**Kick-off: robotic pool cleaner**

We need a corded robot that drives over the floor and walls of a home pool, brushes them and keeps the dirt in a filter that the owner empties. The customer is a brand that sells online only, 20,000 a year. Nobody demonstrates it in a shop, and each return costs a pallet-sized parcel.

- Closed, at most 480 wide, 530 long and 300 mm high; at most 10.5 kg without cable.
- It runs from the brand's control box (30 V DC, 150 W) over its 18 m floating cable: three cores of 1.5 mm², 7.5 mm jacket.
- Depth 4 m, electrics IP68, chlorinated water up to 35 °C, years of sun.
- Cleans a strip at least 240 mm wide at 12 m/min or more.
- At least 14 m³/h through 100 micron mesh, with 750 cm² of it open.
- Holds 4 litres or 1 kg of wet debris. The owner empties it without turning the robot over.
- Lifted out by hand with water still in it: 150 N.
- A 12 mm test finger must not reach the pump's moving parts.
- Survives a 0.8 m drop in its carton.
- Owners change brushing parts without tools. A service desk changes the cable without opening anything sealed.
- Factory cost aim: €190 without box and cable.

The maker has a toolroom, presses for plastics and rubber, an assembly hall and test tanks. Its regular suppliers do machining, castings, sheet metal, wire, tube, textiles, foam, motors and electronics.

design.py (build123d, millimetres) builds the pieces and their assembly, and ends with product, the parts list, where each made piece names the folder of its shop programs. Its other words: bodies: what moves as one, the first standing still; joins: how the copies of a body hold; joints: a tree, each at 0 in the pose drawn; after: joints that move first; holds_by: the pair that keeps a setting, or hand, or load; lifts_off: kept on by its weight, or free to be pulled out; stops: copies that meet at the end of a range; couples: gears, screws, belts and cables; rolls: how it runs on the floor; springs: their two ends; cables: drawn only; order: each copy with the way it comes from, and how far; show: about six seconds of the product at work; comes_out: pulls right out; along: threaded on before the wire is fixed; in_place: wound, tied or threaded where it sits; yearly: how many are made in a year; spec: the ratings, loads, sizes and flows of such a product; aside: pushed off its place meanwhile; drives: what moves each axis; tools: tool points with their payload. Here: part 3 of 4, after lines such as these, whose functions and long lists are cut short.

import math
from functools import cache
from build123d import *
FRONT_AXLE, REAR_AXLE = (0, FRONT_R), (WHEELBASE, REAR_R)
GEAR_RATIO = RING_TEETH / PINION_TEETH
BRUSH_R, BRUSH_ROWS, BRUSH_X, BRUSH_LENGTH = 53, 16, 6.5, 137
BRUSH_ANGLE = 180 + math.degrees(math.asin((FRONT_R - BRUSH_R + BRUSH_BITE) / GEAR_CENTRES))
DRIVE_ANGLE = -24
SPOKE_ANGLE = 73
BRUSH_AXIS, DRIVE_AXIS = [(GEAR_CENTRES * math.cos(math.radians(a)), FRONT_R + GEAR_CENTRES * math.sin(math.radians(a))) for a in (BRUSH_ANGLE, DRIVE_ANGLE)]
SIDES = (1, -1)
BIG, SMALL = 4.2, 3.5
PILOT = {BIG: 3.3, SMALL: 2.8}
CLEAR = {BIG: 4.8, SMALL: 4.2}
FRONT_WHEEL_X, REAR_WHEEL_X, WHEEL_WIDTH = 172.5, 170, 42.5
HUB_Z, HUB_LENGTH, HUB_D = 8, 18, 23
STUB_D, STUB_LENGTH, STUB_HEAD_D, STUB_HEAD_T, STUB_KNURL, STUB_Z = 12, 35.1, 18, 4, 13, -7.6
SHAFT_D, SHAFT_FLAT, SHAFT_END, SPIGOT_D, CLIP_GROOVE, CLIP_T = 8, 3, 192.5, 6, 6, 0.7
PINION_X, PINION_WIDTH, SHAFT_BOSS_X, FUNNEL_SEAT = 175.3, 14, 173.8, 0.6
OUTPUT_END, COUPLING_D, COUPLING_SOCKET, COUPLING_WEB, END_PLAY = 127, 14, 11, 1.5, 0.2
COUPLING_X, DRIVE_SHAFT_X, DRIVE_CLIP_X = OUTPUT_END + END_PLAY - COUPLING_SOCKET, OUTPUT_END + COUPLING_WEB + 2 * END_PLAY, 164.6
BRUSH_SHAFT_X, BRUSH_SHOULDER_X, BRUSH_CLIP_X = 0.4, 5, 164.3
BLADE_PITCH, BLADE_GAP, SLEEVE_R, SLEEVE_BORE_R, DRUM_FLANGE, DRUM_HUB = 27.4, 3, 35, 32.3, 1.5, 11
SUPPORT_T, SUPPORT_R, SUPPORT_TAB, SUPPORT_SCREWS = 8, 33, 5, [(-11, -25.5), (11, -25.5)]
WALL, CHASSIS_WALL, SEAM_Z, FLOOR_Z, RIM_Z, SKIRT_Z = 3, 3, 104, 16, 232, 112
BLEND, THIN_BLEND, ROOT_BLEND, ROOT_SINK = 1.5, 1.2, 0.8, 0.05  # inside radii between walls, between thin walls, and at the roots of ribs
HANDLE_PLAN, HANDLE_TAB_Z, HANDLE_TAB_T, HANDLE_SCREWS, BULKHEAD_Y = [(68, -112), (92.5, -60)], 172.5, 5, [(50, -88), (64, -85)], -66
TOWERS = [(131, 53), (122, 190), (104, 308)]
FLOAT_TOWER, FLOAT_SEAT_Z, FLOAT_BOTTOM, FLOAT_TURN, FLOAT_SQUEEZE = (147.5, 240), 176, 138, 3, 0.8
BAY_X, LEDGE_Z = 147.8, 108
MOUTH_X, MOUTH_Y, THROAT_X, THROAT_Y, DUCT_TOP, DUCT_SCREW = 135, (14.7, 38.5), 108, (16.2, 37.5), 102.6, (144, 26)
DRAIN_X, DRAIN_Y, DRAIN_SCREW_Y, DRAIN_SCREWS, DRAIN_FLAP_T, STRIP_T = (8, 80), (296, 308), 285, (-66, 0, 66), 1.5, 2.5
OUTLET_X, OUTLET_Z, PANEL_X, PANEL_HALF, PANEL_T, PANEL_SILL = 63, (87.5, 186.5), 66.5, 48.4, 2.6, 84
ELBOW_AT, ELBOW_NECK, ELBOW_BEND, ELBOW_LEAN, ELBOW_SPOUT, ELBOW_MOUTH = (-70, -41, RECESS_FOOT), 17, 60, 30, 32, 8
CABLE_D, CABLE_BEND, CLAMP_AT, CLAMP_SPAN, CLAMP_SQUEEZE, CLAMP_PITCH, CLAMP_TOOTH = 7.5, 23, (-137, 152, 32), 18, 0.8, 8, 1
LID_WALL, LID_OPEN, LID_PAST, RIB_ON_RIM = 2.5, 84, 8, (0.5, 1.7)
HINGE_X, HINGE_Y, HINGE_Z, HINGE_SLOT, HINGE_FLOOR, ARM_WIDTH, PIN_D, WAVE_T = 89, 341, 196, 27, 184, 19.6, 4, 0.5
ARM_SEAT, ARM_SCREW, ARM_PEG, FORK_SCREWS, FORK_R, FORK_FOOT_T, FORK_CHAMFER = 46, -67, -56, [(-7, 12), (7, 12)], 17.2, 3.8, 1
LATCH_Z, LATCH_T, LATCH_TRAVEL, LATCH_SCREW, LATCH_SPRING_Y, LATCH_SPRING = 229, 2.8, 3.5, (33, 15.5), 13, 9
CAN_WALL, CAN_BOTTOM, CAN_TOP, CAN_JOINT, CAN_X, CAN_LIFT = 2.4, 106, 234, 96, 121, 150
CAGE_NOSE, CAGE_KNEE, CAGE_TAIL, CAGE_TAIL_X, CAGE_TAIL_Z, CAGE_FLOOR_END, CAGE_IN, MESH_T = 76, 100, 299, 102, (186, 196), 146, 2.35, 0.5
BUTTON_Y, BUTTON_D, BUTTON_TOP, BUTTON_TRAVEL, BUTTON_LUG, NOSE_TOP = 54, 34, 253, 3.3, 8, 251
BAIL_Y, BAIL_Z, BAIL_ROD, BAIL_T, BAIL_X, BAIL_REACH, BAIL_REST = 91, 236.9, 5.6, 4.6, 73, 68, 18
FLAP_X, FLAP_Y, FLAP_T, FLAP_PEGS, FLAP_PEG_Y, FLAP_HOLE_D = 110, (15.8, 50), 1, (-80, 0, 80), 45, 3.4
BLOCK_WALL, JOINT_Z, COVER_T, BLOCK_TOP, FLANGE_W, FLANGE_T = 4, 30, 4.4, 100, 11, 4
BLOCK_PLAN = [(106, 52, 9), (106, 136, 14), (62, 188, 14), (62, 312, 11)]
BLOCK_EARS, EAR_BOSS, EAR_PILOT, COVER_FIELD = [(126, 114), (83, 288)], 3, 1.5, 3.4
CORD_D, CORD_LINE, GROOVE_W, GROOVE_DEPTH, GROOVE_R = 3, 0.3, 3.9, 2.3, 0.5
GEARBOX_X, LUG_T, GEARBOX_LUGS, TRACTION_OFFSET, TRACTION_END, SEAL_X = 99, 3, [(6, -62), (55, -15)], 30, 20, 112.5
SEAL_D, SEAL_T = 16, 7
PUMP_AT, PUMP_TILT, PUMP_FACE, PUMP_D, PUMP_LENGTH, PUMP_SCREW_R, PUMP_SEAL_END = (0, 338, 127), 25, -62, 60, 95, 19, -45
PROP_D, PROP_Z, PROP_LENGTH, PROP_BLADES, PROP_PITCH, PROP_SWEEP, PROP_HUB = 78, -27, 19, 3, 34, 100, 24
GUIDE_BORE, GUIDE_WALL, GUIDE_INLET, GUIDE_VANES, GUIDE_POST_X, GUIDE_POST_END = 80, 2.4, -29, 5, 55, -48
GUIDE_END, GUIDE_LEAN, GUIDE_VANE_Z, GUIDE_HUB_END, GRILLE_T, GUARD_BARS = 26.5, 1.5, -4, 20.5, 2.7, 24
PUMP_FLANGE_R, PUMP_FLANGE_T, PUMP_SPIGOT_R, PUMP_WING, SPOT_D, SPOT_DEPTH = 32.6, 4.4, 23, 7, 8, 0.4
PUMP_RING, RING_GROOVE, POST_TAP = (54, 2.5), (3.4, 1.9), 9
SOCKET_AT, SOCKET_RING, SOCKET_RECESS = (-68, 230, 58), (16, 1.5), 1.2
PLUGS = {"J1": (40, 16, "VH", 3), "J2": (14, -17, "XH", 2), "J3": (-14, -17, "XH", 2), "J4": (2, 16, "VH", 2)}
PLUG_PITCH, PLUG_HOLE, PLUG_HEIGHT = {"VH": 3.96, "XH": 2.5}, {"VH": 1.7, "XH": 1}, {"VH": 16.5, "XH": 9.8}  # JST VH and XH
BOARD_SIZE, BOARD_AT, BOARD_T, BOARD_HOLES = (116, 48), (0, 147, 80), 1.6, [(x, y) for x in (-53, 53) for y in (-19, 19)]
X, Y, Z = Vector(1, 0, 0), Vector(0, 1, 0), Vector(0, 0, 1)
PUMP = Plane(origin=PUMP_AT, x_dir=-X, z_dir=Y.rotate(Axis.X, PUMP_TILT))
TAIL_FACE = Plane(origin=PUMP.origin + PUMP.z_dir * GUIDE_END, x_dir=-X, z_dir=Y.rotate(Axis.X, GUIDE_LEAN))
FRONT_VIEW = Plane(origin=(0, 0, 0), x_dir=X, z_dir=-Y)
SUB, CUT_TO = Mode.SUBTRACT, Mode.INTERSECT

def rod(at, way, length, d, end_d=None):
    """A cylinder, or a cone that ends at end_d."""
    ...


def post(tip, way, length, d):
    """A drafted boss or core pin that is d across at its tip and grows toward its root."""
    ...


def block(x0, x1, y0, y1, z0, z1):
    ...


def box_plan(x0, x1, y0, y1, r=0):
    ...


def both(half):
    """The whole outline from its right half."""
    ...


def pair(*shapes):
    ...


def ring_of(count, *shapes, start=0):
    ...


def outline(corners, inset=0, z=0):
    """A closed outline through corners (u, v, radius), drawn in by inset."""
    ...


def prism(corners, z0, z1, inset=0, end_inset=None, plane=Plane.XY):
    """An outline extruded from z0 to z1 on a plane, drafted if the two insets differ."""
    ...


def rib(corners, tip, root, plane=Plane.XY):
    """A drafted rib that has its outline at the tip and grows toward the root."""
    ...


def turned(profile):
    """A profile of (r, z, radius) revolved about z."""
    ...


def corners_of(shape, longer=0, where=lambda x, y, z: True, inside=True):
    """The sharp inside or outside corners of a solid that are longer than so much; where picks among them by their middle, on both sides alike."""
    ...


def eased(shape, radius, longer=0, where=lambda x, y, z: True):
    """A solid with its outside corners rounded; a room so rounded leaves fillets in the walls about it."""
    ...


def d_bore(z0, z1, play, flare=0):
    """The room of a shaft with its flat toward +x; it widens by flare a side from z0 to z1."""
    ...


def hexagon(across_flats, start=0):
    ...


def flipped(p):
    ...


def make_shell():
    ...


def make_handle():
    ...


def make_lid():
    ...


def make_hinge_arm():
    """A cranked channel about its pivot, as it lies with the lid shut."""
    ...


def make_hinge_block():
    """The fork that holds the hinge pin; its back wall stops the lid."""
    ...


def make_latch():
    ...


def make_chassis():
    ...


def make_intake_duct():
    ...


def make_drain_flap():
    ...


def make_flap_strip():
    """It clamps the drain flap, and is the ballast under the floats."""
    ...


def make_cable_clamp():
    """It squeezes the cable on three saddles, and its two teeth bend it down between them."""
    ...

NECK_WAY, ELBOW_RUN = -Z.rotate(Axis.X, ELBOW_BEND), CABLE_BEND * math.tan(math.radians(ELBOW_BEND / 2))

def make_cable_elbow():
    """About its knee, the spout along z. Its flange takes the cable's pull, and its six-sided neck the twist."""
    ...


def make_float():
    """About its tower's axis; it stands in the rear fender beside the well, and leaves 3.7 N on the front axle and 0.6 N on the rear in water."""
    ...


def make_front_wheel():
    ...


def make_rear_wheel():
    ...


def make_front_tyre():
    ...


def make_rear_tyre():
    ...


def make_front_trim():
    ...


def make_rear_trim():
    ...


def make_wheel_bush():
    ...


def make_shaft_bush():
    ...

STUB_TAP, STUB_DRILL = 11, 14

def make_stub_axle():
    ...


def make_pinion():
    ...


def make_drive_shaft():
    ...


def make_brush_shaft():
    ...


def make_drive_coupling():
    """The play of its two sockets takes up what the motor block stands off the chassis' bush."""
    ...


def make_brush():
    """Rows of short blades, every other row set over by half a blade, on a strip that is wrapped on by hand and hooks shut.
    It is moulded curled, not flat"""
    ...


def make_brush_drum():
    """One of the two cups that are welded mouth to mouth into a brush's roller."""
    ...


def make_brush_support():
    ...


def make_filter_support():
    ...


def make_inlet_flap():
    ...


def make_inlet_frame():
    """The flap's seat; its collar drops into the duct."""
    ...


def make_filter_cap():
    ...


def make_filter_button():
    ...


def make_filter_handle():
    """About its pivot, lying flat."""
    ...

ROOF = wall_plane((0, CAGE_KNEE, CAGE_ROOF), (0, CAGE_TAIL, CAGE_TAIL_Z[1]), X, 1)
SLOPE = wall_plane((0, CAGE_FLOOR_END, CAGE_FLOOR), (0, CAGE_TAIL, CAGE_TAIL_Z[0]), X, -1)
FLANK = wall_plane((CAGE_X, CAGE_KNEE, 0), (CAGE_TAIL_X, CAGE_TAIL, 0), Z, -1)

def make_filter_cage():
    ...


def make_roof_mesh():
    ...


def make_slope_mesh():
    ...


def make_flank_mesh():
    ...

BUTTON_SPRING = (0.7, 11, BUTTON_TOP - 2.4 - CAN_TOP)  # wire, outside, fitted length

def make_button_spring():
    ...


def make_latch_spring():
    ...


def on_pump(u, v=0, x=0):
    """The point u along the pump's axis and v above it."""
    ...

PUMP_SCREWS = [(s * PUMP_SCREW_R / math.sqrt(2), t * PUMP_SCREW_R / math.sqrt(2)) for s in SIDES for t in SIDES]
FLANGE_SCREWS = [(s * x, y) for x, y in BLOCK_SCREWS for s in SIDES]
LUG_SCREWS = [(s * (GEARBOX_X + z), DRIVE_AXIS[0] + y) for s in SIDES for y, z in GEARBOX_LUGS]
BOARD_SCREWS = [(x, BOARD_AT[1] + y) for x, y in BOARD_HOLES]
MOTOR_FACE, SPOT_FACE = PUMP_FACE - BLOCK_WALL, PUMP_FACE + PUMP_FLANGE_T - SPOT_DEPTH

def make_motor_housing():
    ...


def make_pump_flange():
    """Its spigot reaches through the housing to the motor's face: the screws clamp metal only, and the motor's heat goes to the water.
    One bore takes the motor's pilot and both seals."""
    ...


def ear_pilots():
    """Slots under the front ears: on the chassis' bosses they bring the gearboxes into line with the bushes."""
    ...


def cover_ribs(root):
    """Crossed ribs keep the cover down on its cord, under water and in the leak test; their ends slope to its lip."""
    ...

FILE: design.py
def make_motor_cover():
    plan, foot, field = both(BLOCK_PLAN), JOINT_Z - COVER_T, JOINT_Z - COVER_T + COVER_FIELD
    with BuildPart() as cover:
        add(prism(plan, foot, JOINT_Z, -FLANGE_W, 0.1 - FLANGE_W))
        add(pair(*[prism(box_plan(x - 16, x + 7, y - 8, y + 8, 5), foot, JOINT_Z, 0, 0.1) for x, y in BLOCK_EARS]))
        add(pair(*[post((x, y, JOINT_Z + EAR_BOSS), -Z, EAR_BOSS + 1, 9.6) for x, y in BLOCK_EARS]))
        # The lip that enters the housing, the sunk field with its ribs, and the saddle of the pump motor.
        add(prism(plan, JOINT_Z, JOINT_Z + 3, BLOCK_WALL + 0.4, BLOCK_WALL + 0.9))
        add(prism(plan, field, JOINT_Z + 3, BLOCK_WALL + 2.9, BLOCK_WALL + 2.7), mode=SUB)
        add(cover_ribs(field - 1))
        fillet(corners_of(cover.part, where=lambda x, y, z: abs(z - field) < 0.1), ROOT_BLEND)
        add(rib(box_plan(-20, 20, 217, 219.4), 46, field - 1).cut(rod(on_pump(MOTOR_FACE), -PUMP.z_dir, PUMP_LENGTH, PUMP_D + 0.2)))
        groove = prism(plan, JOINT_Z - GROOVE_DEPTH, JOINT_Z, CORD_LINE - GROOVE_W / 2).cut(prism(plan, foot, JOINT_Z + 1, CORD_LINE + GROOVE_W / 2))
        add(eased(groove.solid(), GROOVE_R, where=lambda x, y, z: z < JOINT_Z - 1), mode=SUB)
        add([*[rod((x, y, foot), Z, COVER_T, CLEAR[SMALL]) for x, y in FLANGE_SCREWS], *pair(*[rod((x, y, foot), Z, COVER_T + EAR_BOSS, CLEAR[BIG]) for x, y in BLOCK_EARS]), *ear_pilots()], mode=SUB)
    return cover.part


def make_block_gasket():
    """A round cord about z = 0."""
    with BuildPart() as gasket:
        path = outline(both(BLOCK_PLAN), CORD_LINE)
        with BuildSketch(Plane(origin=path @ 0, z_dir=path % 0)):
            Circle(CORD_D / 2)
        sweep(path=path)
    return gasket.part


def blade_section(angle, r0, r1, below=0):
    """A radial section of a propeller blade; with below, of all that lies under its middle."""
    z = PROP_Z + 3 + PROP_PITCH * angle / 360
    corners = [(r0, z - below), (r1, z - below), (r1, z), (r0, z)] if below else [(r0, z - 1.5), (r1, z - 0.8), (r1, z + 0.8), (r0, z + 1.5)]
    return (FRONT_VIEW * outline(corners)).rotate(Axis.Z, -angle)


BLADE_ANGLES = [PROP_SWEEP * k / 6 for k in range(7)]


def make_propeller():
    """About the pump's axis."""
    r, top = PROP_HUB / 2, PROP_Z + PROP_LENGTH
    with BuildPart() as propeller:
        add(turned([(2.25, top - 3), (2.25, top), (r - 0.3, top, 2), (r, PROP_Z), (r - 2, PROP_Z), (r - 2.3, top - 3), (6.5, top - 3), (6.3, PROP_Z), (1, PROP_Z), (1, top - 3.5)]))
        add(ring_of(PROP_BLADES, Solid.make_loft([blade_section(a, r - 1, PROP_D / 2) for a in BLADE_ANGLES])))
        add([d_bore(PROP_Z, top - 3, 0.08), rod((0, 0, PROP_Z), Z, 8.5, 9, 8.6)], mode=SUB)
    return propeller.part


GUIDE_FACE = Plane(PUMP.location.inverse() * TAIL_FACE.location)


def beyond_face(offset):
    return prism(box_plan(-150, 150, -150, 150), offset, 120, plane=GUIDE_FACE)


def guide_bores():
    """The passage behind the vanes' leading edges and the wells of the two screws."""
    return [rod((0, 0, GUIDE_VANE_Z), Z, 70, GUIDE_BORE, GUIDE_BORE + 1.4), *[rod((s * GUIDE_POST_X, 0, GUIDE_POST_END + 3), Z, 100, 8.8, 10.8) for s in SIDES]]


def make_flow_guide():
    """About the pump's axis: inlet guard, shroud, vanes and the panel that shuts the tail."""
    outer, hub, floor = GUIDE_BORE + 2 * GUIDE_WALL, PROP_HUB / 2 + 1, GUIDE_HUB_END - 2.4
    guard_end = PUMP_FACE + PUMP_FLANGE_T + 0.5
    with BuildPart() as guide:
        add([rod((0, 0, GUIDE_INLET), Z, 95, outer, outer + 1.9), *[rod((s * GUIDE_POST_X, 0, GUIDE_POST_END), Z, 100, 12.6, 14.6) for s in SIDES]])
        add(prism(both([(PANEL_X, -PANEL_HALF, 2), (PANEL_X, PANEL_HALF, 22)]), -5, 70) & beyond_face(-PANEL_T).cut(beyond_face(0)))
        add(beyond_face(0), mode=SUB)
        fillet(corners_of(guide.part), THIN_BLEND)
        # The shroud's ribs run on to the motor block as bars 9 apart, which keep fingers from the blades.
        bars = ring_of(GUARD_BARS, prism(box_plan(GUIDE_BORE / 2 + 0.6, GUIDE_BORE / 2 + 3.6, -1.1, 1.1), guard_end, 52, 0, -1), start=180 / GUARD_BARS)
        add([bar.cut(beyond_face(-PANEL_T / 2)) for bar in bars])
        add(guide_bores(), mode=SUB)
        add(turned([(hub - 2.2, GUIDE_VANE_Z), (hub, GUIDE_VANE_Z), (hub - 0.5, GUIDE_HUB_END, 3), (PILOT[BIG] / 2, GUIDE_HUB_END), (PILOT[BIG] / 2, GUIDE_HUB_END - 14), (4.2, GUIDE_HUB_END - 14), (4.4, floor, THIN_BLEND), (hub - 2.6, floor, THIN_BLEND)]))
        add([vane.cut(beyond_face(-0.5)) for vane in ring_of(GUIDE_VANES, rib(box_plan(hub - 1.2, GUIDE_BORE / 2 + 1.2, -0.8, 0.8), 16, GUIDE_VANE_Z), start=90)])
        fillet(corners_of(guide.part, 8, lambda x, y, z: math.hypot(x, y) < GUIDE_BORE / 2 + 0.5 and z > GUIDE_VANE_Z + 1), ROOT_BLEND)
        add([rod((0, 0, GUIDE_VANE_Z), -Z, 26, GUIDE_BORE, GUIDE_BORE + 0.6), *[rod((s * GUIDE_POST_X, 0, GUIDE_POST_END), Z, 3, 4.5) for s in SIDES]], mode=SUB)
    return guide.part


def make_grille():
    """About the pump's axis."""
    with BuildPart() as grille:
        with BuildSketch():
            Circle(GUIDE_BORE / 2)
            with GridLocations(0, 8.6, 1, 9):
                Rectangle(GUIDE_BORE, 1.8, mode=SUB)
            Rectangle(2.4, GUIDE_BORE, mode=SUB)
            Circle(8, mode=SUB)
        slots = extrude(amount=60, mode=Mode.PRIVATE)
        add(rod((0, 0, 0), Z, 60, GUIDE_BORE + 11) & beyond_face(0))
        add([beyond_face(GRILLE_T), slots], mode=SUB)
        add(rod((0, 0, GUIDE_HUB_END), Z, 12, 13, 13.4).cut(beyond_face(GRILLE_T / 2)))
        add([rod((0, 0, GUIDE_HUB_END), Z, 3, CLEAR[BIG]), post((0, 0, GUIDE_HUB_END + 3), Z, 10, 8.8)], mode=SUB)
    return grille.part


def pins_of(series, poles):
    return [(k - (poles - 1) / 2) * PLUG_PITCH[series] for k in range(poles)]


def make_control_board():
    with BuildPart() as board:
        with BuildSketch():
            RectangleRounded(*BOARD_SIZE, 2)
            with Locations(*BOARD_HOLES):
                Circle(3.7 / 2, mode=SUB)
            for x, y, series, poles in PLUGS.values():
                with Locations(*[(x + at, y) for at in pins_of(series, poles)]):
                    Circle(PLUG_HOLE[series] / 2, mode=SUB)
        extrude(amount=BOARD_T)
    return board.part


# ================================================================ bought parts
def motor_shaft(start, flat, end):
    """Its lead-in and the ramp of its flat pass a seal's lip unharmed, ISO 6194."""
    r = SHAFT_D / 2
    with BuildPart() as part:
        add(turned([(0, start), (r, start), (r, end - 2.2, 3), (r - 0.75, end), (0, end)]))
        add(prism([(r + 0.1, flat - 3.2), (SHAFT_FLAT, flat), (SHAFT_FLAT, end + 1), (r + 0.1, end + 1)], -5, 5, plane=FRONT_VIEW), mode=SUB)
    return part.part


def motor_pilot(face, length):
    """The boss of a motor's front bearing, which enters the seal's own bore."""
    r = SEAL_D / 2 - 0.05
    return turned([(0, face), (r, face), (r, face + length - 0.8), (r - 0.6, face + length), (0, face + length)])


def make_gearmotor_case():
    """A 36 mm brushed motor on a flat spur gearbox; z runs along the output."""
    end = TRACTION_END - GEARBOX_X
    with BuildPart() as case:
        add(prism([(-12, -18, 11), (49, -18, 16), (49, 18, 16), (-12, 18, 11)], -29, 0))
        add([rod((TRACTION_OFFSET, 0, end), Z, -end - 29, 36), motor_pilot(0, SEAL_X - SEAL_T - END_PLAY - GEARBOX_X)])
        add([block(TRACTION_OFFSET + s * 12 - 1.4, TRACTION_OFFSET + s * 12 + 1.4, -0.25, 0.25, end - 5, end) for s in SIDES])
        for x, z in GEARBOX_LUGS:
            add(block(x - 7, x + 7, -LUG_T / 2, LUG_T / 2, z - 6, z + 9))
            add(rod((x, -2, z), Y, 4, CLEAR[SMALL]), mode=SUB)
        add(rod((0, 0, -16), Z, 25, SHAFT_D + 0.1), mode=SUB)
    return case.part


def make_gearmotor_output():
    return motor_shaft(-15.9, COUPLING_X - END_PLAY - GEARBOX_X, OUTPUT_END - GEARBOX_X)


def make_pump_motor():
    """About the pump's axis."""
    back = MOTOR_FACE - PUMP_LENGTH
    with BuildPart() as motor:
        add([turned([(0, MOTOR_FACE), (PUMP_D / 2, MOTOR_FACE, 1.5), (PUMP_D / 2, back, 4), (0, back)]), motor_pilot(MOTOR_FACE, 6.3)])
        add([block(s * 18 - 2.4, s * 18 + 2.4, -0.4, 0.4, back - 7, back) for s in SIDES])
        add([rod((0, 0, back + 6), Z, 110, SHAFT_D + 0.1), *[rod((x, y, MOTOR_FACE), -Z, 10, 4) for x, y in PUMP_SCREWS]], mode=SUB)
    return motor.part


PUMP_SHAFT_END = PROP_Z + PROP_LENGTH - 3


def make_pump_rotor():
    with BuildPart() as rotor:
        add(motor_shaft(MOTOR_FACE - PUMP_LENGTH + 6.1, PROP_Z - 0.5, PUMP_SHAFT_END))
        add(rod((0, 0, PUMP_SHAFT_END), -Z, 15, 4), mode=SUB)
    return rotor.part


def make_shaft_seal():  # ISO 6194, with the oversize of its rubber case and lip
    case, lip = SEAL_D / 2 + 0.12, SHAFT_D / 2 - 0.3
    with BuildPart() as seal:
        add(turned([(case - 0.4, 0), (case, 0.8), (case, SEAL_T), (6.6, SEAL_T), (6.6, 1.6), (5.4, 1.6), (5.4, 5.6), (4.2, 5.6), (lip, 4.8), (4.4, 3), (4.4, 0)]))
    return seal.part


def o_ring(bore, cord):
    with BuildPart() as ring:
        Torus((bore + cord) / 2, cord / 2)
    return ring.part


PLUG_THREAD_D, PLUG_THREAD, PLUG_END = 14, (6, 14), 42


def make_cable_socket():
    """Its contacts and leads are potted, so the block is tight with or without the cable."""
    with BuildPart() as socket:
        add([rod((0, 0, -8), Z, 8, 16), prism(hexagon(19), 0, 3.5), rod((0, 0, 3.5), Z, PLUG_THREAD[1] - 3.5, PLUG_THREAD_D)])
        add([rod((0, 0, PLUG_THREAD[1]), -Z, 7, 10), rod((0, 0, -8), Z, 3, 9)], mode=SUB)
    return socket.part


def make_cable_plug():
    start, end = PLUG_THREAD
    with BuildPart() as part:
        add(turned([(0, end - 6.5), (4.9, end - 6.5), (4.9, end), (PLUG_THREAD_D / 2, end), (PLUG_THREAD_D / 2, start), (10, start), (10, end + 5), (8, end + 5), (7.5, end + 16), (5.2, PLUG_END), (0, PLUG_END)]))
        add(rod((0, 0, PLUG_END), -Z, 8, CABLE_D + 0.1), mode=SUB)
    return part.part


def plug(poles):  # JST VH
    """A keyed header with its latching plug."""
    half, top = poles * PLUG_PITCH["VH"] / 2, PLUG_HEIGHT["VH"]
    with BuildPart() as part:
        add([block(-half, half, -4.8, 3.7, 0, 3.2), block(0.1 - half, half - 0.1, -4.6, 2, 3.2, top), block(-2.5, 2.5, 2, 3.7, 5, top - 2)])
        add([block(x - 0.55, x + 0.55, -0.55, 0.55, -3.5, 0) for x in pins_of("VH", poles)])
    return part.part


def make_traction_plug():  # JST XH
    """A shrouded, keyed header with its plug."""
    with BuildPart() as part:
        add([block(-3.7, 3.7, -3.4, 2.35, 0, 7), block(-2.85, 2.85, -2.55, 1.55, 7, PLUG_HEIGHT["XH"])])
        add([block(x - 0.32, x + 0.32, -0.32, 0.32, -3.4, 0) for x in pins_of("XH", 2)])
    return part.part


def make_desiccant():
    with BuildPart() as sachet:
        Box(50, 32, 8, align=(Align.CENTER, Align.CENTER, Align.MIN))
        fillet(sachet.edges(), 3)
    return sachet.part


def screw(d, length, head_d, head_t, point):
    """A pan head screw with a cross recess."""
    tip = [(0.1 * d, -length), (d / 2, 0.8 * d - length)] if point else [(0.38 * d, -length), (d / 2, 0.12 * d - length)]
    with BuildPart() as part:
        add(turned([(0, -length), *tip, (d / 2, 0), (head_d / 2, 0), (head_d / 2, head_t, 0.5 * head_t), (0, head_t)]))
        add([block(-a, a, -b, b, 0.4 * head_t, head_t) for a, b in ((0.45 * d, 0.1 * d), (0.1 * d, 0.45 * d))], mode=SUB)
    return part.part


def washer(bore, outside, t):
    with BuildPart() as part:
        Cylinder(outside / 2, t, align=(Align.CENTER, Align.CENTER, Align.MIN))
        Hole(bore / 2)
    return part.part


def make_clip():  # DIN 6799, for a 6 mm groove
    with BuildPart() as clip:
        with BuildSketch():
            Circle(6)
            Circle(CLIP_GROOVE / 2, mode=SUB)
            Polygon((0, 0), (2.4, 0), (2.6, 1.5), (3, 7), (-3, 7), (-2.6, 1.5), (-2.4, 0), align=None, mode=SUB)
        extrude(amount=CLIP_T)
    return clip.part


def make_hinge_pin():  # ISO 2338
    with BuildPart() as pin:
        Cylinder(PIN_D / 2, 26, align=(Align.CENTER, Align.CENTER, Align.MIN))
        chamfer(pin.edges().filter_by(GeomType.CIRCLE), 0.4)
    return pin.part


# ================================================================ places
def on_axle(side, x, axis, angle=0):
    """z points outward along an axle at (y, z); x is turned by angle from the rear toward the top."""
    return Plane(origin=(side * x, *axis), x_dir=Y.rotate(Axis.X, angle), z_dir=X * side).location


def meshed(angle):
    """The turn of a pinion that stands at this angle in the front wheel's ring."""
    return angle + (SPOKE_ANGLE - angle) * GEAR_RATIO

def facing(at, way):
    return Plane(origin=at, z_dir=way).location


DOWN = Rot(180, 0, 0)
HINGE_AT = Vector(0, HINGE_Y, HINGE_Z)
OPEN = Pos(HINGE_AT) * Rot(-LID_OPEN, 0, 0) * Pos(-HINGE_AT)
WHEELS = [on_axle(s, x, axis, SPOKE_ANGLE) for x, axis in ((FRONT_WHEEL_X, FRONT_AXLE), (REAR_WHEEL_X, REAR_AXLE)) for s in SIDES]
drive_line = lambda s, x: on_axle(s, x, DRIVE_AXIS, meshed(DRIVE_ANGLE))
brush_line = lambda s, x: on_axle(s, x, BRUSH_AXIS, meshed(BRUSH_ANGLE))
from_above = lambda s, x, axis: on_axle(s, x, axis, 90 + 90 * s)  # a clip with its mouth down
gearmotor_place = lambda s: on_axle(s, GEARBOX_X, DRIVE_AXIS)
ELBOW_PLACE = Pos(ELBOW_AT) * Rot(0, ELBOW_LEAN, 0) * Rot(90 - ELBOW_BEND, 0, 0)
BOARD_PLACE = Pos(BOARD_AT) * Rot(0, 180, 0)
plug_place = lambda reference: BOARD_PLACE * Pos(*PLUGS[reference][:2], BOARD_T)
CLIP_X = PINION_X + PINION_WIDTH + 0.1
STUB_END, WASHER_T = STUB_Z + STUB_LENGTH, 1.2
DRAIN_Z = FLOOR_Z - DRAIN_FLAP_T - STRIP_T

# Screws 4.2 x 16: copies 1 to 4 hold the handle, 5 to 10 the shell, 11 and 12 the floats, 13 the grille, 14 to 17 the motor block.
LONG_SCREWS = [
    *[Pos(s * x, y, HANDLE_TAB_Z) * DOWN for x, y in HANDLE_SCREWS for s in SIDES],
    *[Pos(s * x, y, SKIRT_Z - 2.8) * DOWN for x, y in TOWERS for s in SIDES],
    *[Pos(s * FLOAT_TOWER[0], FLOAT_TOWER[1], FLOAT_SEAT_Z + WASHER_T) for s in SIDES],
    PUMP.location * Pos(0, 0, GUIDE_HUB_END + 3),
    *[Pos(s * x, y, JOINT_Z + EAR_BOSS) for x, y in BLOCK_EARS for s in SIDES],
]
# Screws 3.5 x 13: copies 1 to 4 hold the gearmotors, 5 to 8 the board, 9 to 11 the drain flap, 12 and 13 the brush support,
# 14 and 15 the duct, 16 and 17 the cable clamp, 18 to 21 the hinge blocks, 22 and 23 the hinge arms, 24 and 25 the latch.
SMALL_SCREWS = [
    *[Pos(x, y, DRIVE_AXIS[1] - LUG_T / 2) * DOWN for x, y in LUG_SCREWS],
    *[Pos(x, y, BOARD_AT[2] - BOARD_T) * DOWN for x, y in BOARD_SCREWS],
    *[Pos(x, DRAIN_SCREW_Y, DRAIN_Z) * DOWN for x in DRAIN_SCREWS],
    *[Pos(x, y, LEDGE_Z - SUPPORT_TAB) * DOWN for x, y in SUPPORT_SCREWS],
    *[Pos(s * DUCT_SCREW[0], DUCT_SCREW[1], FLOOR_Z) * DOWN for s in SIDES],
    *[Pos(CLAMP_AT) * Pos(s * CLAMP_SPAN / 2, 0, 3) for s in SIDES],
    *[Pos(s * HINGE_X + x, HINGE_Y + y, HINGE_FLOOR - WALL) * DOWN for s in SIDES for x, y in FORK_SCREWS],
    *[OPEN * Pos(s * HINGE_X, HINGE_Y + ARM_SCREW, HINGE_Z + ARM_SEAT - 3) * DOWN for s in SIDES],
    *[OPEN * Pos(s * LATCH_SCREW[0], LATCH_SCREW[1], LATCH_Z - 1) * DOWN for s in SIDES],
]

if __name__ == "__main__":
    long_screw, small_screw, cover_screw = screw(BIG, 16, 8, 3.4, True), screw(SMALL, 13, 6.6, 2.9, True), screw(SMALL, 16, 6.6, 2.9, True)
    motor_screw, guide_screw, wheel_screw = screw(4, 16, 8, 3.1, False), screw(4, 10, 8, 3.1, False), screw(5, 10, 9.5, 3.7, False)
    wide_washer, latch_washer, sealing_washer, wave_washer = washer(5.3, 15, WASHER_T), washer(4.3, 9, 0.8), washer(4.1, 7.2, 1), washer(4.3, 9, WAVE_T)
    front_wheel, rear_wheel, front_tyre, rear_tyre, front_trim, rear_trim = make_front_wheel(), make_rear_wheel(), make_front_tyre(), make_rear_tyre(), make_front_trim(), make_rear_trim()
    stub, wheel_bush, shaft_bush, pinion, clip = make_stub_axle(), make_wheel_bush(), make_shaft_bush(), make_pinion(), make_clip()
    coupling, drive_shaft, brush_shaft, brush, drum = make_drive_coupling(), make_drive_shaft(), make_brush_shaft(), make_brush(), make_brush_drum()
    hinge_arm, hinge_block, hinge_pin, foam, flank_mesh = make_hinge_arm(), make_hinge_block(), make_hinge_pin(), make_float(), make_flank_mesh()
    gearmotor, gearmotor_output, seal, traction_plug = make_gearmotor_case(), make_gearmotor_output(), make_shaft_seal(), make_traction_plug()
    assembly = Compound(children=[
        Pos(0, 0, 0) * make_chassis(),  # Chassis-1
        Pos(0, 0, 0) * make_handle(),  # Front handle-1
        Pos(0, 0, 0) * make_brush_support(),  # Brush support-1
        Pos(0, 0, 0) * make_intake_duct(),  # Intake duct-1
        Pos(0, DRAIN_SCREW_Y, FLOOR_Z - DRAIN_FLAP_T) * make_drain_flap(),  # Drain flap-1
        Pos(0, DRAIN_SCREW_Y, DRAIN_Z) * make_flap_strip(),  # Flap strip-1
        ELBOW_PLACE * make_cable_elbow(),  # Cable elbow-1
        Pos(CLAMP_AT) * make_cable_clamp(),  # Cable clamp-1
        *[Pos(s * FLOAT_TOWER[0], FLOAT_TOWER[1], 0) * Rot(0, 0, s * FLOAT_TURN) * foam for s in SIDES],  # Float
        *[place * front_wheel for place in WHEELS[:2]],  # Front wheel
        *[place * rear_wheel for place in WHEELS[2:]],  # Rear wheel
        *[place * front_tyre for place in WHEELS[:2]],  # Front tyre
        *[place * rear_tyre for place in WHEELS[2:]],  # Rear tyre
        *[place * front_trim for place in WHEELS[:2]],  # Front trim
        *[place * rear_trim for place in WHEELS[2:]],  # Rear trim
        *[place * Pos(0, 0, STUB_Z) * stub for place in WHEELS],  # Stub axle
        *[place * end * wheel_bush for place in WHEELS for end in (Pos(0, 0, HUB_Z) * DOWN, Pos(0, 0, HUB_Z + HUB_LENGTH))],  # Wheel bush
        *[place * Pos(0, 0, STUB_END) * wide_washer for place in WHEELS],  # Wide washer
        *[place * Pos(0, 0, -WASHER_T) * wide_washer for place in LONG_SCREWS[10:12]],  # Wide washer
        *[place * Pos(0, 0, STUB_END + WASHER_T) * wheel_screw for place in WHEELS],  # Wheel screw, thread lock
        *[on_axle(s, SHAFT_BOSS_X, axis) * shaft_bush for axis in (DRIVE_AXIS, BRUSH_AXIS) for s in SIDES],  # Shaft bush
        *[line(s, PINION_X) * pinion for line in (drive_line, brush_line) for s in SIDES],  # Pinion
        *[line(s, CLIP_X) * clip for line in (drive_line, brush_line) for s in SIDES],  # Shaft clip
        *[from_above(s, x, axis) * clip for axis, x in ((DRIVE_AXIS, DRIVE_CLIP_X), (BRUSH_AXIS, BRUSH_CLIP_X)) for s in SIDES],  # Shaft clip
        *[drive_line(s, COUPLING_X) * coupling for s in SIDES],  # Drive coupling
        *[drive_line(s, DRIVE_SHAFT_X) * drive_shaft for s in SIDES],  # Drive shaft
        *[brush_line(s, BRUSH_SHAFT_X) * brush_shaft for s in SIDES],  # Brush shaft
        *[brush_line(s, BRUSH_X) * brush for s in SIDES],  # Brush
        *[brush_line(s, BRUSH_X) * end * drum for s in SIDES for end in (Pos(0, 0, -DRUM_FLANGE), Pos(0, 0, BRUSH_LENGTH + DRUM_FLANGE) * DOWN)],  # Brush drum
        OPEN * make_lid(),  # Lid-1
        *[OPEN * Pos(s * HINGE_X, HINGE_Y, HINGE_Z) * hinge_arm for s in SIDES],  # Hinge arm
        *[Pos(s * HINGE_X, HINGE_Y, HINGE_Z) * hinge_block for s in SIDES],  # Hinge block
        *[facing((s * HINGE_X - 13, HINGE_Y, HINGE_Z), X) * hinge_pin for s in SIDES],  # Hinge pin
        *[facing((s * HINGE_X + k * ARM_WIDTH / 2, HINGE_Y, HINGE_Z), X * k) * wave_washer for s in SIDES for k in SIDES],  # Wave washer
        OPEN * make_latch(),  # Lid latch-1
        OPEN * facing((0, LATCH_SPRING_Y + 0.05, LATCH_Z + LATCH_T + 3.2), Y) * make_latch_spring(),  # Latch spring-1
        *[place * Pos(0, 0, -0.8) * latch_washer for place in SMALL_SCREWS[23:]],  # Latch washer
        Pos(0, 0, 0) * make_filter_support(),  # Filter support-1
        Pos(0, 0, 0) * make_filter_cap(),  # Filter cap-1
        Pos(0, 0, 0) * make_filter_button(),  # Filter button-1
        Pos(0, BUTTON_Y, CAN_TOP) * make_button_spring(),  # Button spring-1
        Pos(0, BAIL_Y, BAIL_Z) * Rot(BAIL_REST, 0, 0) * make_filter_handle(),  # Filter handle-1
        Pos(0, 0, CAN_BOTTOM - FLAP_T) * make_inlet_flap(),  # Inlet flap-1
        Pos(0, 0, 0) * make_inlet_frame(),  # Inlet frame-1
        Pos(0, 0, 0) * make_filter_cage(),  # Filter cage-1
        ROOF.location * make_roof_mesh(),  # Roof mesh-1
        SLOPE.location * make_slope_mesh(),  # Slope mesh-1
        FLANK.location * flank_mesh,  # Flank mesh-1
        Plane(flipped(FLANK.offset(MESH_T).origin), FLANK.x_dir, -flipped(FLANK.z_dir)).location * flank_mesh,  # Flank mesh-2
        Pos(0, 0, 0) * make_motor_housing(),  # Motor housing-1
        Pos(0, 0, 0) * make_motor_cover(),  # Motor cover-1
        Pos(0, 0, JOINT_Z - GROOVE_DEPTH / 2) * make_block_gasket(),  # Block gasket-1
        *[gearmotor_place(s) * gearmotor for s in SIDES],  # Gearmotor
        *[drive_line(s, GEARBOX_X) * gearmotor_output for s in SIDES],  # Gearmotor output
        PUMP.location * make_pump_motor(),  # Pump motor-1
        PUMP.location * make_pump_rotor(),  # Pump rotor-1
        *[drive_line(s, SEAL_X - SEAL_T) * seal for s in SIDES],  # Shaft seal
        *[PUMP.location * Pos(0, 0, PUMP_SEAL_END - 0.5 - k * SEAL_T) * seal for k in (2, 1)],  # Shaft seal
        PUMP.location * make_pump_flange(),  # Pump flange-1
        PUMP.location * Pos(0, 0, PUMP_FACE + RING_GROOVE[1] / 2) * o_ring(*PUMP_RING),  # Flange O-ring-1
        *[PUMP.location * Pos(x, y, SPOT_FACE) * sealing_washer for x, y in PUMP_SCREWS],  # Sealing washer
        *[PUMP.location * Pos(x, y, SPOT_FACE + 1) * motor_screw for x, y in PUMP_SCREWS],  # Motor screw, thread lock
        PUMP.location * Pos(0, 0, PROP_Z + PROP_LENGTH) * motor_screw,  # Motor screw, thread lock-5
        PUMP.location * make_propeller(),  # Propeller-1
        PUMP.location * make_flow_guide(),  # Flow guide-1
        *[PUMP.location * Pos(s * GUIDE_POST_X, 0, GUIDE_POST_END + 3) * guide_screw for s in SIDES],  # Guide screw, thread lock
        PUMP.location * make_grille(),  # Grille-1
        BOARD_PLACE * make_control_board(),  # Control board-1
        plug_place("J1") * plug(3),  # Supply plug-1
        plug_place("J4") * plug(2),  # Motor plug-1
        *[plug_place(reference) * traction_plug for reference in ("J2", "J3")],  # Traction plug
        facing(SOCKET_AT, -X) * make_cable_socket(),  # Cable socket-1
        facing(SOCKET_AT, -X) * make_cable_plug(),  # Cable plug-1
        facing(Vector(SOCKET_AT) + X * SOCKET_RECESS / 2, -X) * o_ring(*SOCKET_RING),  # Socket O-ring-1
        Pos(0, 160, JOINT_Z - COVER_T + COVER_FIELD) * make_desiccant(),  # Desiccant-1
        Pos(0, 0, 0) * make_shell(),  # Shell-1
        *[place * long_screw for place in LONG_SCREWS],  # Body screw
        *[place * small_screw for place in SMALL_SCREWS],  # Small screw
        *[Pos(x, y, JOINT_Z - COVER_T) * DOWN * cover_screw for x, y in FLANGE_SCREWS],  # Cover screw
    ])


# ================================================================ product
def copies(name, *numbers):
    return [f"{name}-{n}" for n in numbers]


def span(name, first, last):
    return copies(name, *range(first, last + 1))


def put(names, way, travel):
    return {"put": [names] if isinstance(names, str) else names, "from": list(way), "travel": travel}


def made(name, material, finish, **more):
    return {name: {"folder": name.lower().replace(" ", "_"), "material": material, "finish": finish, **more}}


def tapped(d, pitch, start, end, male=False):
    return {"male": male, "d": d, "pitch": pitch, "from": list(start), "to": list(end)}


def hinge(name, on, at, axis, **more):
    return {"name": name, "type": "hinge", "on": on, "moves": name, "at": list(at), "axis": list(axis), **more}


def opened(point):
    return list((OPEN * Pos(point)).position)


GREY, DARK, PALE, BLACK, YELLOW, WHITE = "#838086 plastic", "#4e4c4f plastic", "#95949a plastic", "#141414 plastic", "#f7d308 plastic", "#e8e6e0 plastic"
ACETAL, STEEL = "acetal (POM)", "stainless steel 316"
GEARMOTOR = "brushed DC motor 24 V 15 W, 36 mm, geared 36:1, 125 rpm, 0.7 N m, stainless 8 mm shaft, with suppression capacitors and thermal cut-out"
PUMP_MOTOR = "brushed DC motor 24 V 80 W, 60 x 95 mm, 2800 rpm, 0.27 N m, anticlockwise on the shaft end with plus on red, two ball bearings, with suppression capacitors and thermal cut-out"
WHEEL_SCREW, MOTOR_SCREW, GUIDE_SCREW = "Wheel screw, thread lock", "Motor screw, thread lock", "Guide screw, thread lock"  # a dry patch; liquid lock would crack the plastics
BOARD_PLUGS = ["Supply plug-1", "Motor plug-1", *span("Traction plug", 1, 2)]
HAND = {1: "left", -1: "right"}
NUMBER = {1: 1, -1: 2}
U = PUMP.z_dir
LID_UP, LID_REAR = Z.rotate(Axis.X, -LID_OPEN), Y.rotate(Axis.X, -LID_OPEN)
WHEEL_PARTS = [(kind, NUMBER[s], NUMBER[s] + k, s) for kind, k in (("Front", 0), ("Rear", 2)) for s in SIDES]
wheel_name = lambda kind, s: f"{HAND[s]} {kind.lower()} wheel"
clip_way = lambda angle, s: -(X * s).cross(Y.rotate(Axis.X, meshed(angle)))


def cable(d, finish, *stations):
    return {"d": d, "finish": finish, "through": [["chassis", [round(v, 2) for v in Vector(at)], [round(v, 3) for v in Vector(way).normalized()]] for at, way in stations]}


def pole(reference, number):
    """Where a lead enters its plug, from below."""
    series, poles = PLUGS[reference][2:]
    return (plug_place(reference) * Pos(pins_of(series, poles)[number - 1], 0, PLUG_HEIGHT[series])).position


def traction_lead(s, k):
    """Red goes to pole 1 on both sides, so that either motor fits either side."""
    y, z, end = DRIVE_AXIS[0] + TRACTION_OFFSET + k * 12, DRIVE_AXIS[1], pole("J3" if s > 0 else "J2", 1 if k > 0 else 2)
    dip = [((end.X - s * 2.5, y + 9, 53), (s * 0.6, 1.6, 0))] if k > 0 else [((s * 7, y + 12, 50), (s * 0.3, 1, -0.3)), ((end.X - s * 3, end.Y - 12, 47), (s * 0.3, 1, 0))]
    return cable(1.6, "red rubber" if k > 0 else "black rubber", ((s * (TRACTION_END - 5), y, z), X * -s), ((s * 6, y, z - 9), -Z), *dip, (end, Z))


def pump_lead(k):
    """Red goes to pole 2, the supply's plus, and black to pole 1, the switch; the pump turns one way only."""
    start, end = on_pump(MOTOR_FACE - PUMP_LENGTH - 7, 0, k * 18), pole("J4", 2 if k > 0 else 1)
    return cable(2.2, "red rubber" if k > 0 else "black rubber", (start, -U), (((start.X + end.X) / 2, end.Y + 9, 49), (k * 1.1, -1, 0)), (end, Z))


def supply_core(number, colour):
    end, offset = pole("J1", number), Z.rotate(Axis.X, 120 * number) * 2
    return cable(2.6, colour, (Vector(SOCKET_AT) + X * 5 + offset, X), ((end.X, SOCKET_AT[1] - 20, 55), -Y), ((end.X, end.Y + 12, 50), -Y), (end, Z))


in_elbow = lambda v: (ELBOW_PLACE * Pos(v)).position
SPOUT_WAY = in_elbow(Z) - Vector(ELBOW_AT)

product = {
    "name": "Robotic pool cleaner, corded, works under water",
    "yearly": 20000,
    "pieces": {
        **made("Chassis", "ASA", GREY),
        **made("Shell", "ASA", GREY),
        **made("Front handle", "ASA", GREY),
        **made("Brush support", ACETAL, PALE),
        **made("Intake duct", "ASA", BLACK),
        **made("Drain flap", "rubber EPDM", "black rubber"),
        **made("Flap strip", STEEL, "stainless steel"),
        **made("Cable elbow", "TPU", "black rubber"),
        **made("Cable clamp", ACETAL, YELLOW),
        **made("Float", "foam", WHITE),
        **made("Front wheel", "ASA", GREY),
        **made("Rear wheel", "ASA", GREY),
        **made("Front tyre", "TPU", "#1c1c1c plastic"),
        **made("Rear tyre", "TPU", "#1c1c1c plastic"),
        **made("Front trim", "ASA", PALE),
        **made("Rear trim", "ASA", PALE),
        **made("Stub axle", STEEL, "stainless steel", threads=[tapped(5, 0.8, (0, 0, STUB_LENGTH), (0, 0, STUB_LENGTH - STUB_TAP))]),
        **made("Wheel bush", ACETAL, WHITE),
        **made("Shaft bush", ACETAL, WHITE),
        **made("Pinion", ACETAL, WHITE),
        **made("Drive coupling", ACETAL, WHITE),
        **made("Drive shaft", STEEL, "stainless steel"),
        **made("Brush shaft", STEEL, "stainless steel"),
        **made("Brush", "TPE", YELLOW),
        **made("Brush drum", "PP", BLACK),
        **made("Lid", "ASA", DARK),
        **made("Hinge arm", ACETAL, BLACK),
        **made("Hinge block", ACETAL, BLACK),
        **made("Lid latch", ACETAL, "#f2e03c plastic"),
        **made("Latch spring", "stainless steel 304", "stainless steel"),
        **made("Filter support", "ABS", BLACK),
        **made("Filter cap", "ABS", BLACK),
        **made("Filter button", ACETAL, "#d8d23c plastic"),
        **made("Button spring", "stainless steel 304", "stainless steel"),
        **made("Filter handle", "PP-GF30", "#262626 plastic"),
        **made("Inlet flap", "rubber EPDM", "black rubber"),
        **made("Inlet frame", "ABS", BLACK),
        **made("Filter cage", "PP", "#1e1e1e plastic"),
        **made("Roof mesh", "fabric", "#b4b5b9 fabric"),
        **made("Slope mesh", "fabric", "#b4b5b9 fabric"),
        **made("Flank mesh", "fabric", "#b4b5b9 fabric"),
        **made("Motor housing", "PBT-GF30", BLACK, threads=[tapped(16, 1.5, Vector(SOCKET_AT) + X * SOCKET_RECESS, Vector(SOCKET_AT) + X * 10)]),
        **made("Motor cover", "PBT-GF30", BLACK),
        **made("Pump flange", STEEL, "stainless steel", threads=[tapped(4, 0.7, (s * GUIDE_POST_X, 0, GUIDE_POST_END), (s * GUIDE_POST_X, 0, GUIDE_POST_END - POST_TAP)) for s in SIDES]),
        **made("Block gasket", "rubber EPDM", "black rubber"),
        **made("Propeller", "PA6-GF30", BLACK),
        **made("Flow guide", "PP-GF30", "#b4b4b8 plastic"),  # UV-stabilised; the lock on its screws doesn't crack it
        **made("Grille", "ASA", DARK),
        **made("Control board", "FR4", "green"),
        "Gearmotor": {"bought": GEARMOTOR, "material": "steel", "finish": "#9a9c9e plastic", "grams": 400},
        "Gearmotor output": {"bought": GEARMOTOR, "material": STEEL, "finish": "stainless steel", "grams": 15},
        "Pump motor": {"bought": PUMP_MOTOR, "material": "steel", "finish": "zinc steel", "grams": 1150, "threads": [tapped(4, 0.7, (x, y, MOTOR_FACE), (x, y, MOTOR_FACE - 10)) for x, y in PUMP_SCREWS]},
        "Pump rotor": {"bought": PUMP_MOTOR, "material": STEEL, "finish": "stainless steel", "grams": 55, "threads": [tapped(4, 0.7, (0, 0, PUMP_SHAFT_END), (0, 0, PUMP_SHAFT_END - 15))]},
        "Shaft seal": {"bought": "rotary shaft lip seal 8 x 16 x 7, FKM, stainless spring", "material": "rubber FKM", "finish": "black rubber", "grams": 2},
        "Sealing washer": {"bought": "bonded seal M4, A4 stainless with EPDM lip", "material": STEEL, "finish": "stainless steel", "grams": 0.2},
        "Flange O-ring": {"bought": f"ORING {PUMP_RING[0]}x{PUMP_RING[1]}", "material": "rubber EPDM", "finish": "black rubber"},
        "Socket O-ring": {"bought": f"ORING {SOCKET_RING[0]}x{SOCKET_RING[1]}", "material": "rubber EPDM", "finish": "black rubber"},
        "Cable socket": {"bought": "bulkhead connector socket M16, 3 poles, 10 A, IP68 unmated, potted leads 1.25 mm2", "material": "PA6-GF30", "finish": BLACK, "grams": 12,
                         "threads": [tapped(16, 1.5, (0, 0, 0), (0, 0, -8), True), tapped(PLUG_THREAD_D, 1, (0, 0, 4), (0, 0, PLUG_THREAD[1]), True)]},
        "Cable plug": {"bought": "connector plug, 3 poles, 10 A, IP68, keyed, with coupling nut, moulded on the floating cable", "material": "PA6-GF30", "finish": BLACK, "grams": 14,
                       "threads": [tapped(PLUG_THREAD_D, 1, *[(0, 0, z) for z in PLUG_THREAD])]},
        "Supply plug": {"bought": "connector JST VH, 3 poles, 10 A, header and latching plug", "material": "PA6", "finish": WHITE, "grams": 2},
        "Motor plug": {"bought": "connector JST VH, 2 poles, 10 A, header and latching plug", "material": "PA6", "finish": WHITE, "grams": 1.4},
        "Traction plug": {"bought": "connector JST XH, 2 poles, 3 A, shrouded header and keyed plug", "material": "PA6", "finish": WHITE, "grams": 0.5},
        "Desiccant": {"bought": "silica gel sachet 10 g, self-adhesive", "material": "paper", "finish": "#c9a66b paint", "grams": 10},
        "Hinge pin": {"bought": "ISO2338 4x26", "material": STEEL, "finish": "stainless steel"},
        "Shaft clip": {"bought": "DIN6799 6", "material": STEEL, "finish": "stainless steel"},
        "Wide washer": {"bought": "washer DIN 9021 5.3 x 15 x 1.2, A4 stainless", "material": STEEL, "finish": "stainless steel", "grams": 1.5},
        **{name: {"bought": size, "material": STEEL, "finish": "stainless steel"} for name, size in {
            "Latch washer": "ISO7089 M4", "Wave washer": "DIN137 M4", WHEEL_SCREW: "ISO7045 M5x10", MOTOR_SCREW: "ISO7045 M4x16", GUIDE_SCREW: "ISO7045 M4x10",
            "Body screw": "TAPPING 4.2x16", "Small screw": "TAPPING 3.5x13", "Cover screw": "TAPPING 3.5x16"}.items()},
    },
    "bodies": {
        "chassis": ["Chassis-1"],
        **{wheel_name(kind, s): [f"{kind} {part}-{n}" for part in ("wheel", "tyre", "trim")] + copies("Wheel bush", 2 * k - 1, 2 * k) for kind, n, k, s in WHEEL_PARTS},
        **{f"{HAND[s]} pinion": [f"Gearmotor output-{n}", f"Drive coupling-{n}", f"Drive shaft-{n}", f"Pinion-{n}", *copies("Shaft clip", n, n + 4)] for s, n in NUMBER.items()},
        **{f"{HAND[s]} brush": [f"Brush shaft-{n}", f"Brush-{n}", f"Pinion-{n + 2}", *copies("Brush drum", 2 * n - 1, 2 * n), *copies("Shaft clip", n + 2, n + 6)] for s, n in NUMBER.items()},
        "propeller": ["Pump rotor-1", "Propeller-1", f"{MOTOR_SCREW}-5"],
        "lid": ["Lid-1", "Latch spring-1", *span("Hinge arm", 1, 2), *span("Latch washer", 1, 2), *span("Small screw", 22, 25)],
        "latch": ["Lid latch-1"],
        "canister": ["Filter support-1", "Filter cap-1", "Inlet frame-1", "Inlet flap-1", "Button spring-1"],
        "button": ["Filter button-1"],
        "filter handle": ["Filter handle-1"],
        "cage": ["Filter cage-1", "Roof mesh-1", "Slope mesh-1", *span("Flank mesh", 1, 2)],
    },
    # The tyres are stretched on over bead and keys, and the brushes round their rollers; the welds are ultrasonic
    "joins": [
        *[["Chassis-1", name, "press"] for name in span("Stub axle", 1, 4) + span("Shaft bush", 1, 4)],
        *[[f"{kind} wheel-{n}", name, how] for kind, n, k, _ in WHEEL_PARTS for name, how in ((f"{kind} tyre-{n}", "press"), (f"{kind} trim-{n}", "snap"), (f"Wheel bush-{2 * k - 1}", "press"), (f"Wheel bush-{2 * k}", "press"))],
        *[[f"Brush-{n}", name, "press"] for n in (1, 2) for name in copies("Brush drum", 2 * n - 1, 2 * n)],
        *[[*copies("Brush drum", 2 * n - 1, 2 * n), "weld"] for n in (1, 2)],
        *[[seat, f"Shaft seal-{n}", "press"] for n, seat in enumerate(["Motor housing-1"] * 2 + ["Pump flange-1"] * 2, 1)],
        *[[f"Hinge block-{n}", f"Hinge pin-{n}", "press"] for n in (1, 2)],
        *[["Filter cage-1", name, "overmould"] for name in ("Roof mesh-1", "Slope mesh-1", *span("Flank mesh", 1, 2))],
        ["Filter support-1", "Filter cap-1", "weld"],
        ["Filter support-1", "Inlet frame-1", "weld"],
        ["Motor cover-1", "Desiccant-1", "glue"],
        *[["Control board-1", name, "solder"] for name in BOARD_PLUGS],
    ],
    "joints": [
        *[hinge(wheel_name(kind, s), "chassis", (s * 190, *(FRONT_AXLE if kind == "Front" else REAR_AXLE)), X) for kind, _, _, s in WHEEL_PARTS],
        *[hinge(f"{HAND[s]} {name}", "chassis", (s * SHAFT_BOSS_X, *axis), X) for name, axis in (("pinion", DRIVE_AXIS), ("brush", BRUSH_AXIS)) for s in SIDES],
        hinge("propeller", "chassis", on_pump(PUMP_FACE), U),
        hinge("lid", "chassis", HINGE_AT + X * HINGE_X, -X, range=[-LID_OPEN, LID_PAST], after={"latch": LATCH_TRAVEL}, holds_by=["Wave washer-1", "Hinge arm-1"]),
        {"name": "latch", "type": "slide", "on": "lid", "moves": "latch", "at": opened((0, LATCH_SCREW[1], LATCH_Z)), "axis": list(LID_REAR), "range": [0, LATCH_TRAVEL]},
        {"name": "canister", "type": "slide", "on": "chassis", "moves": "canister", "at": [0, BUTTON_Y, CAN_BOTTOM], "axis": [0, 0, 1], "range": [0, CAN_LIFT], "comes_out": True, "lifts_off": True},
        {"name": "button", "type": "slide", "on": "canister", "moves": "button", "at": [0, BUTTON_Y, NOSE_TOP], "axis": [0, 0, -1], "range": [0, BUTTON_TRAVEL]},
        hinge("filter handle", "canister", (0, BAIL_Y, BAIL_Z), X, range=[0, 90], holds_by="hand"),
        {"name": "cage", "type": "slide", "on": "canister", "moves": "cage", "at": [0, CAN_JOINT, 170], "axis": [0, 1, 0], "range": [0, 26], "comes_out": True, "after": {"canister": CAN_LIFT, "button": BUTTON_TRAVEL}, "holds_by": ["Filter button-1", "Filter cage-1"]},
    ],
    "stops": [
        {"joint": "lid", "at": -LID_OPEN, "between": ["Lid-1", "Shell-1"]},
        {"joint": "lid", "at": LID_PAST, "between": ["Hinge arm-1", "Hinge block-1"]},
        *[{"joint": "latch", "at": at, "between": ["Lid latch-1", "Lid-1"]} for at in (0, LATCH_TRAVEL)],
        {"joint": "canister", "at": 0, "between": ["Inlet frame-1", "Intake duct-1"]},
        {"joint": "button", "at": 0, "between": ["Filter button-1", "Filter cap-1"]},
        {"joint": "button", "at": BUTTON_TRAVEL, "between": ["Filter button-1", "Filter support-1"]},
        {"joint": "filter handle", "at": 0, "between": ["Filter handle-1", "Filter support-1"]},
        {"joint": "filter handle", "at": 90, "between": ["Filter handle-1", "Filter cap-1"]},
        {"joint": "cage", "at": 0, "between": ["Filter cage-1", "Filter support-1"]},
    ],
    "couples": [{"follows": f"{HAND[s]} {name}", "drive": wheel_name("Front", s), "ratio": GEAR_RATIO, "between": [f"Pinion-{n + k}", f"Front wheel-{n}"]} for name, k in (("pinion", 0), ("brush", 2)) for s, n in NUMBER.items()],
    "springs": [
        {"copy": "Latch spring-1", "from": ["lid", opened((0, LATCH_SPRING_Y + LATCH_SPRING, LATCH_Z + LATCH_T + 3.2))], "to": ["latch", opened((0, LATCH_SPRING_Y, LATCH_Z + LATCH_T + 3.2))]},
        {"copy": "Button spring-1", "from": ["canister", [0, BUTTON_Y, CAN_TOP]], "to": ["button", [0, BUTTON_Y, CAN_TOP + BUTTON_SPRING[2]]]},
    ],
    "rolls": {"along": [0, -1, 0], "wheels": [[wheel_name(kind, s), f"{kind} tyre-{n}"] for kind, n, _, s in WHEEL_PARTS]},
    "drives": [
        *[{"joint": wheel_name("Front", s), "by": [f"Gearmotor-{n}", f"Gearmotor output-{n}"], "rated": 3.4, "peak": 7, "speed": 135} for s, n in NUMBER.items()],
        {"joint": "propeller", "by": ["Pump motor-1", "Pump rotor-1"], "rated": 0.27, "peak": 0.6, "speed": 16800},
    ],
    "tools": [{"on": "Chassis-1", "at": [0, sum(MOUTH_Y) / 2, FLOOR_Z], "payload_kg": 1}],  # the mouth; the payload is the debris, which lies in the canister
    # Rails: 30 V, 5 A from the control box, which is left out with its start/stop key and the 18 m of floating cable (1.5 mm2, 0.42 ohm),
    # through plug and socket to J1 and the 5 A fuse; 5 V, 15 mA (gate driver) and 3.3 V, 10 mA are made on the board, from 12 V up.
    # Traction motors, 0.9 A and 2.2 A at the limit: an H-bridge each, J2 right and J3 left (XH, 3 A). Pump motor, 4 A and 9 A at the limit: a MOSFET, J4 (VH, 10 A).
    # All three limits are chopped in hardware. At work the pump takes 72 W and each wheel 9 W, 3.2 A from the box; a stalled wheel
    # takes 25 W and a jammed pump 90 W, 4.2 A at most for either. Over 4.5 A, or 70 C in the block, the controller throttles the pump.
    # Tilt sensor, thermistor, the three current shunts and the pump shunt's amplifier lie on the board; the third core of the supply cable carries the data.
    "cables": [
        cable(
            CABLE_D, "black rubber",
            (in_elbow(Z * (ELBOW_SPOUT - ELBOW_MOUTH)), -SPOUT_WAY), (in_elbow(Z * ELBOW_RUN), -SPOUT_WAY), (in_elbow(NECK_WAY * ELBOW_RUN), Y),
            ((-96, -2, 184), (-1, 0, -0.2)), ((-124, -2, 175), (-1, 0, -0.45)), ((-151, 24, 152), (0, 0.75, -0.65)), ((-152, 72, 106), (0, 0.6, -0.8)),
            ((-146, 105, 52), (0.15, 0.6, -0.8)), (Vector(CLAMP_AT) - Y * 11, Y), (Vector(CLAMP_AT) + Y * 11, Y), ((-140, 200, 44), (0, 1, 0.5)),
            (Vector(SOCKET_AT) - X * (PLUG_END + 1), X), (Vector(SOCKET_AT) - X * (PLUG_END - 8), X),
        ),
        *[supply_core(number, colour) for number, colour in enumerate(("red rubber", "white rubber", "black rubber"), 1)],
        *[traction_lead(s, k) for s in SIDES for k in SIDES],
        *[pump_lead(k) for k in SIDES],
    ],
    "order": [
        # The motor block is shut, with its own shafts and socket, and is leak-tested at 0.5 bar before it is built in.
        {"group": "motor block", "steps": [
            {"put": ["Motor housing-1"]},
            put("Socket O-ring-1", -X, 10),
            put("Cable socket-1", -X, 15),
            put(["Pump motor-1", "Pump rotor-1"], -U, 0) | {"path": [list(U * -57), [0, 0, -80]]},
            {"group": "pump flange", "steps": [{"put": ["Pump flange-1"]}, put("Shaft seal-3", U, 25), put("Shaft seal-4", U, 15), put("Flange O-ring-1", -U, 10)]},
            put("@pump flange", U, 60),
            put(span("Sealing washer", 1, 4), U, 25),
            put(span(MOTOR_SCREW, 1, 4), U, 30),
            *[put([f"Gearmotor-{n}", f"Gearmotor output-{n}"], -Z, 0) | {"path": [[s * (GEARBOX_X - OUTPUT_END + 0.5), 0, 0], [0, 0, -80]]} for s, n in NUMBER.items()],
            *[put(f"Shaft seal-{n}", X * s, 25) for s, n in NUMBER.items()],
            {"group": "board", "steps": [{"put": ["Control board-1"]}, put(BOARD_PLUGS, -Z, 10)]},
            put("@board", -Z, 60),
            put(span("Small screw", 1, 8), -Z, 70),
            {"group": "block cover", "steps": [{"put": ["Motor cover-1"]}, put("Block gasket-1", Z, 10), put("Desiccant-1", Z, 20)]},
            put("@block cover", -Z, 40),
            put(span("Cover screw", 1, 14), -Z, 25),
        ]},
        {"group": "lid", "steps": [
            {"put": ["Lid-1"]},
            {"group": "latch", "steps": [{"put": ["Lid latch-1"]}, put("Latch spring-1", LID_UP, 35)]},
            put("@latch", -LID_UP, 60),
            put(span("Latch washer", 1, 2), -LID_UP, 40),
            put(span("Small screw", 24, 25), -LID_UP, 40),
        ]},
        *[{"group": f"{HAND[s]} hinge", "steps": [
            {"put": [f"Hinge block-{n}"]},
            put(f"Hinge arm-{n}", Z, 30),
            put(copies("Wave washer", 2 * n - 1, 2 * n), -Y, 15),
            put(f"Hinge pin-{n}", X * s, 30),
        ]} for s, n in NUMBER.items()],
        {"group": "top", "steps": [
            {"put": ["Shell-1"]},
            put("Front handle-1", Z, 50),
            put(span("Body screw", 1, 4), -Z, 30),
            *[put(f"@{HAND[s]} hinge", Z, 70) for s in SIDES],
            put(span("Small screw", 18, 21), -Z, 90),
        ]},
        *[{"group": f"{HAND[s]} roller", "steps": [{"put": [f"Brush drum-{2 * n - 1}"]}, put(f"Brush drum-{2 * n}", X * s, 10)]} for s, n in NUMBER.items()],
        *[{"group": wheel_name(kind, s), "steps": [{"put": [f"{kind} wheel-{n}"]}, put(f"Wheel bush-{2 * k - 1}", X * -s, 20), put(f"Wheel bush-{2 * k}", X * s, 30), put(f"{kind} tyre-{n}", X * -s, 45)]} for kind, n, k, s in WHEEL_PARTS],
        {"group": "cage", "steps": [{"put": ["Filter cage-1"]}, *[{"put": [name], "in_place": "poured"} for name in ("Roof mesh-1", "Slope mesh-1", "Flank mesh-1", "Flank mesh-2")]]},
        {"group": "canister", "steps": [
            {"put": ["Filter support-1"]},
            put("Inlet flap-1", -Z, 10),
            put("Inlet frame-1", -Z, 10),
            put("Button spring-1", Z, 15),
            put("Filter button-1", Z, 25),
            put("Filter handle-1", Z, 25),
            put("Filter cap-1", Z, 45),
            put("@cage", Y, 27) | {"aside": {"Filter button-1": [0, 0, -BUTTON_TRAVEL]}},
        ]},
        {"put": ["Chassis-1"]},
        *[put(copies("Stub axle", n, n + 2), X * -s, 0) | {"path": [[-s * 40, 0, 0], [0, 0, 120]]} for s, n in NUMBER.items()],
        *[put(copies("Shaft bush", n, n + 2), X * s, 20) for s, n in NUMBER.items()],
        put("Drain flap-1", -Z, 10),
        put("Flap strip-1", -Z, 10),
        put("Brush support-1", -Y, 90),

        put(span("Small screw", 9, 13), -Z, 110),
        put("@motor block", Z, 170),
        put(span("Body screw", 14, 17), Z, 170),
        *[step for s, n in NUMBER.items() for step in (
            put(f"Drive coupling-{n}", Z, 0) | {"path": [[s * 12, 0, 0], [0, 0, 100]]},
            put(f"Drive shaft-{n}", X * s, 60),
            put(f"@{HAND[s]} roller", -Y, 120),
            put(f"Brush shaft-{n}", X * s, 185),
            put(copies("Shaft clip", n + 4, n + 6), Z, 80),
        )],
        put("Intake duct-1", Z, 170),
        put("Cable plug-1", -X, 12),
        put("Cable clamp-1", Z, 170),
        put(span("Small screw", 14, 15), -Z, 20),
        put(span("Small screw", 16, 17), Z, 170),
        put(span("Float", 1, 2), Z, 120),
        put(span("Wide washer", 5, 6), Z, 60),
        put(span("Body screw", 11, 12), Z, 70),
        put("Cable elbow-1", Z, 30),
        put("@top", Z, 130),
        put(span("Body screw", 5, 10), -Z, 120),
        # All that follows is changed with the shell left on.
        put("Propeller-1", U, 110),
        put(f"{MOTOR_SCREW}-5", U, 110),
        put("Flow guide-1", U, 130),
        put(span(GUIDE_SCREW, 1, 2), U, 130),
        put("Grille-1", U, 40),
        put("Body screw-13", U, 40),
        put("@lid", LID_UP, 60),
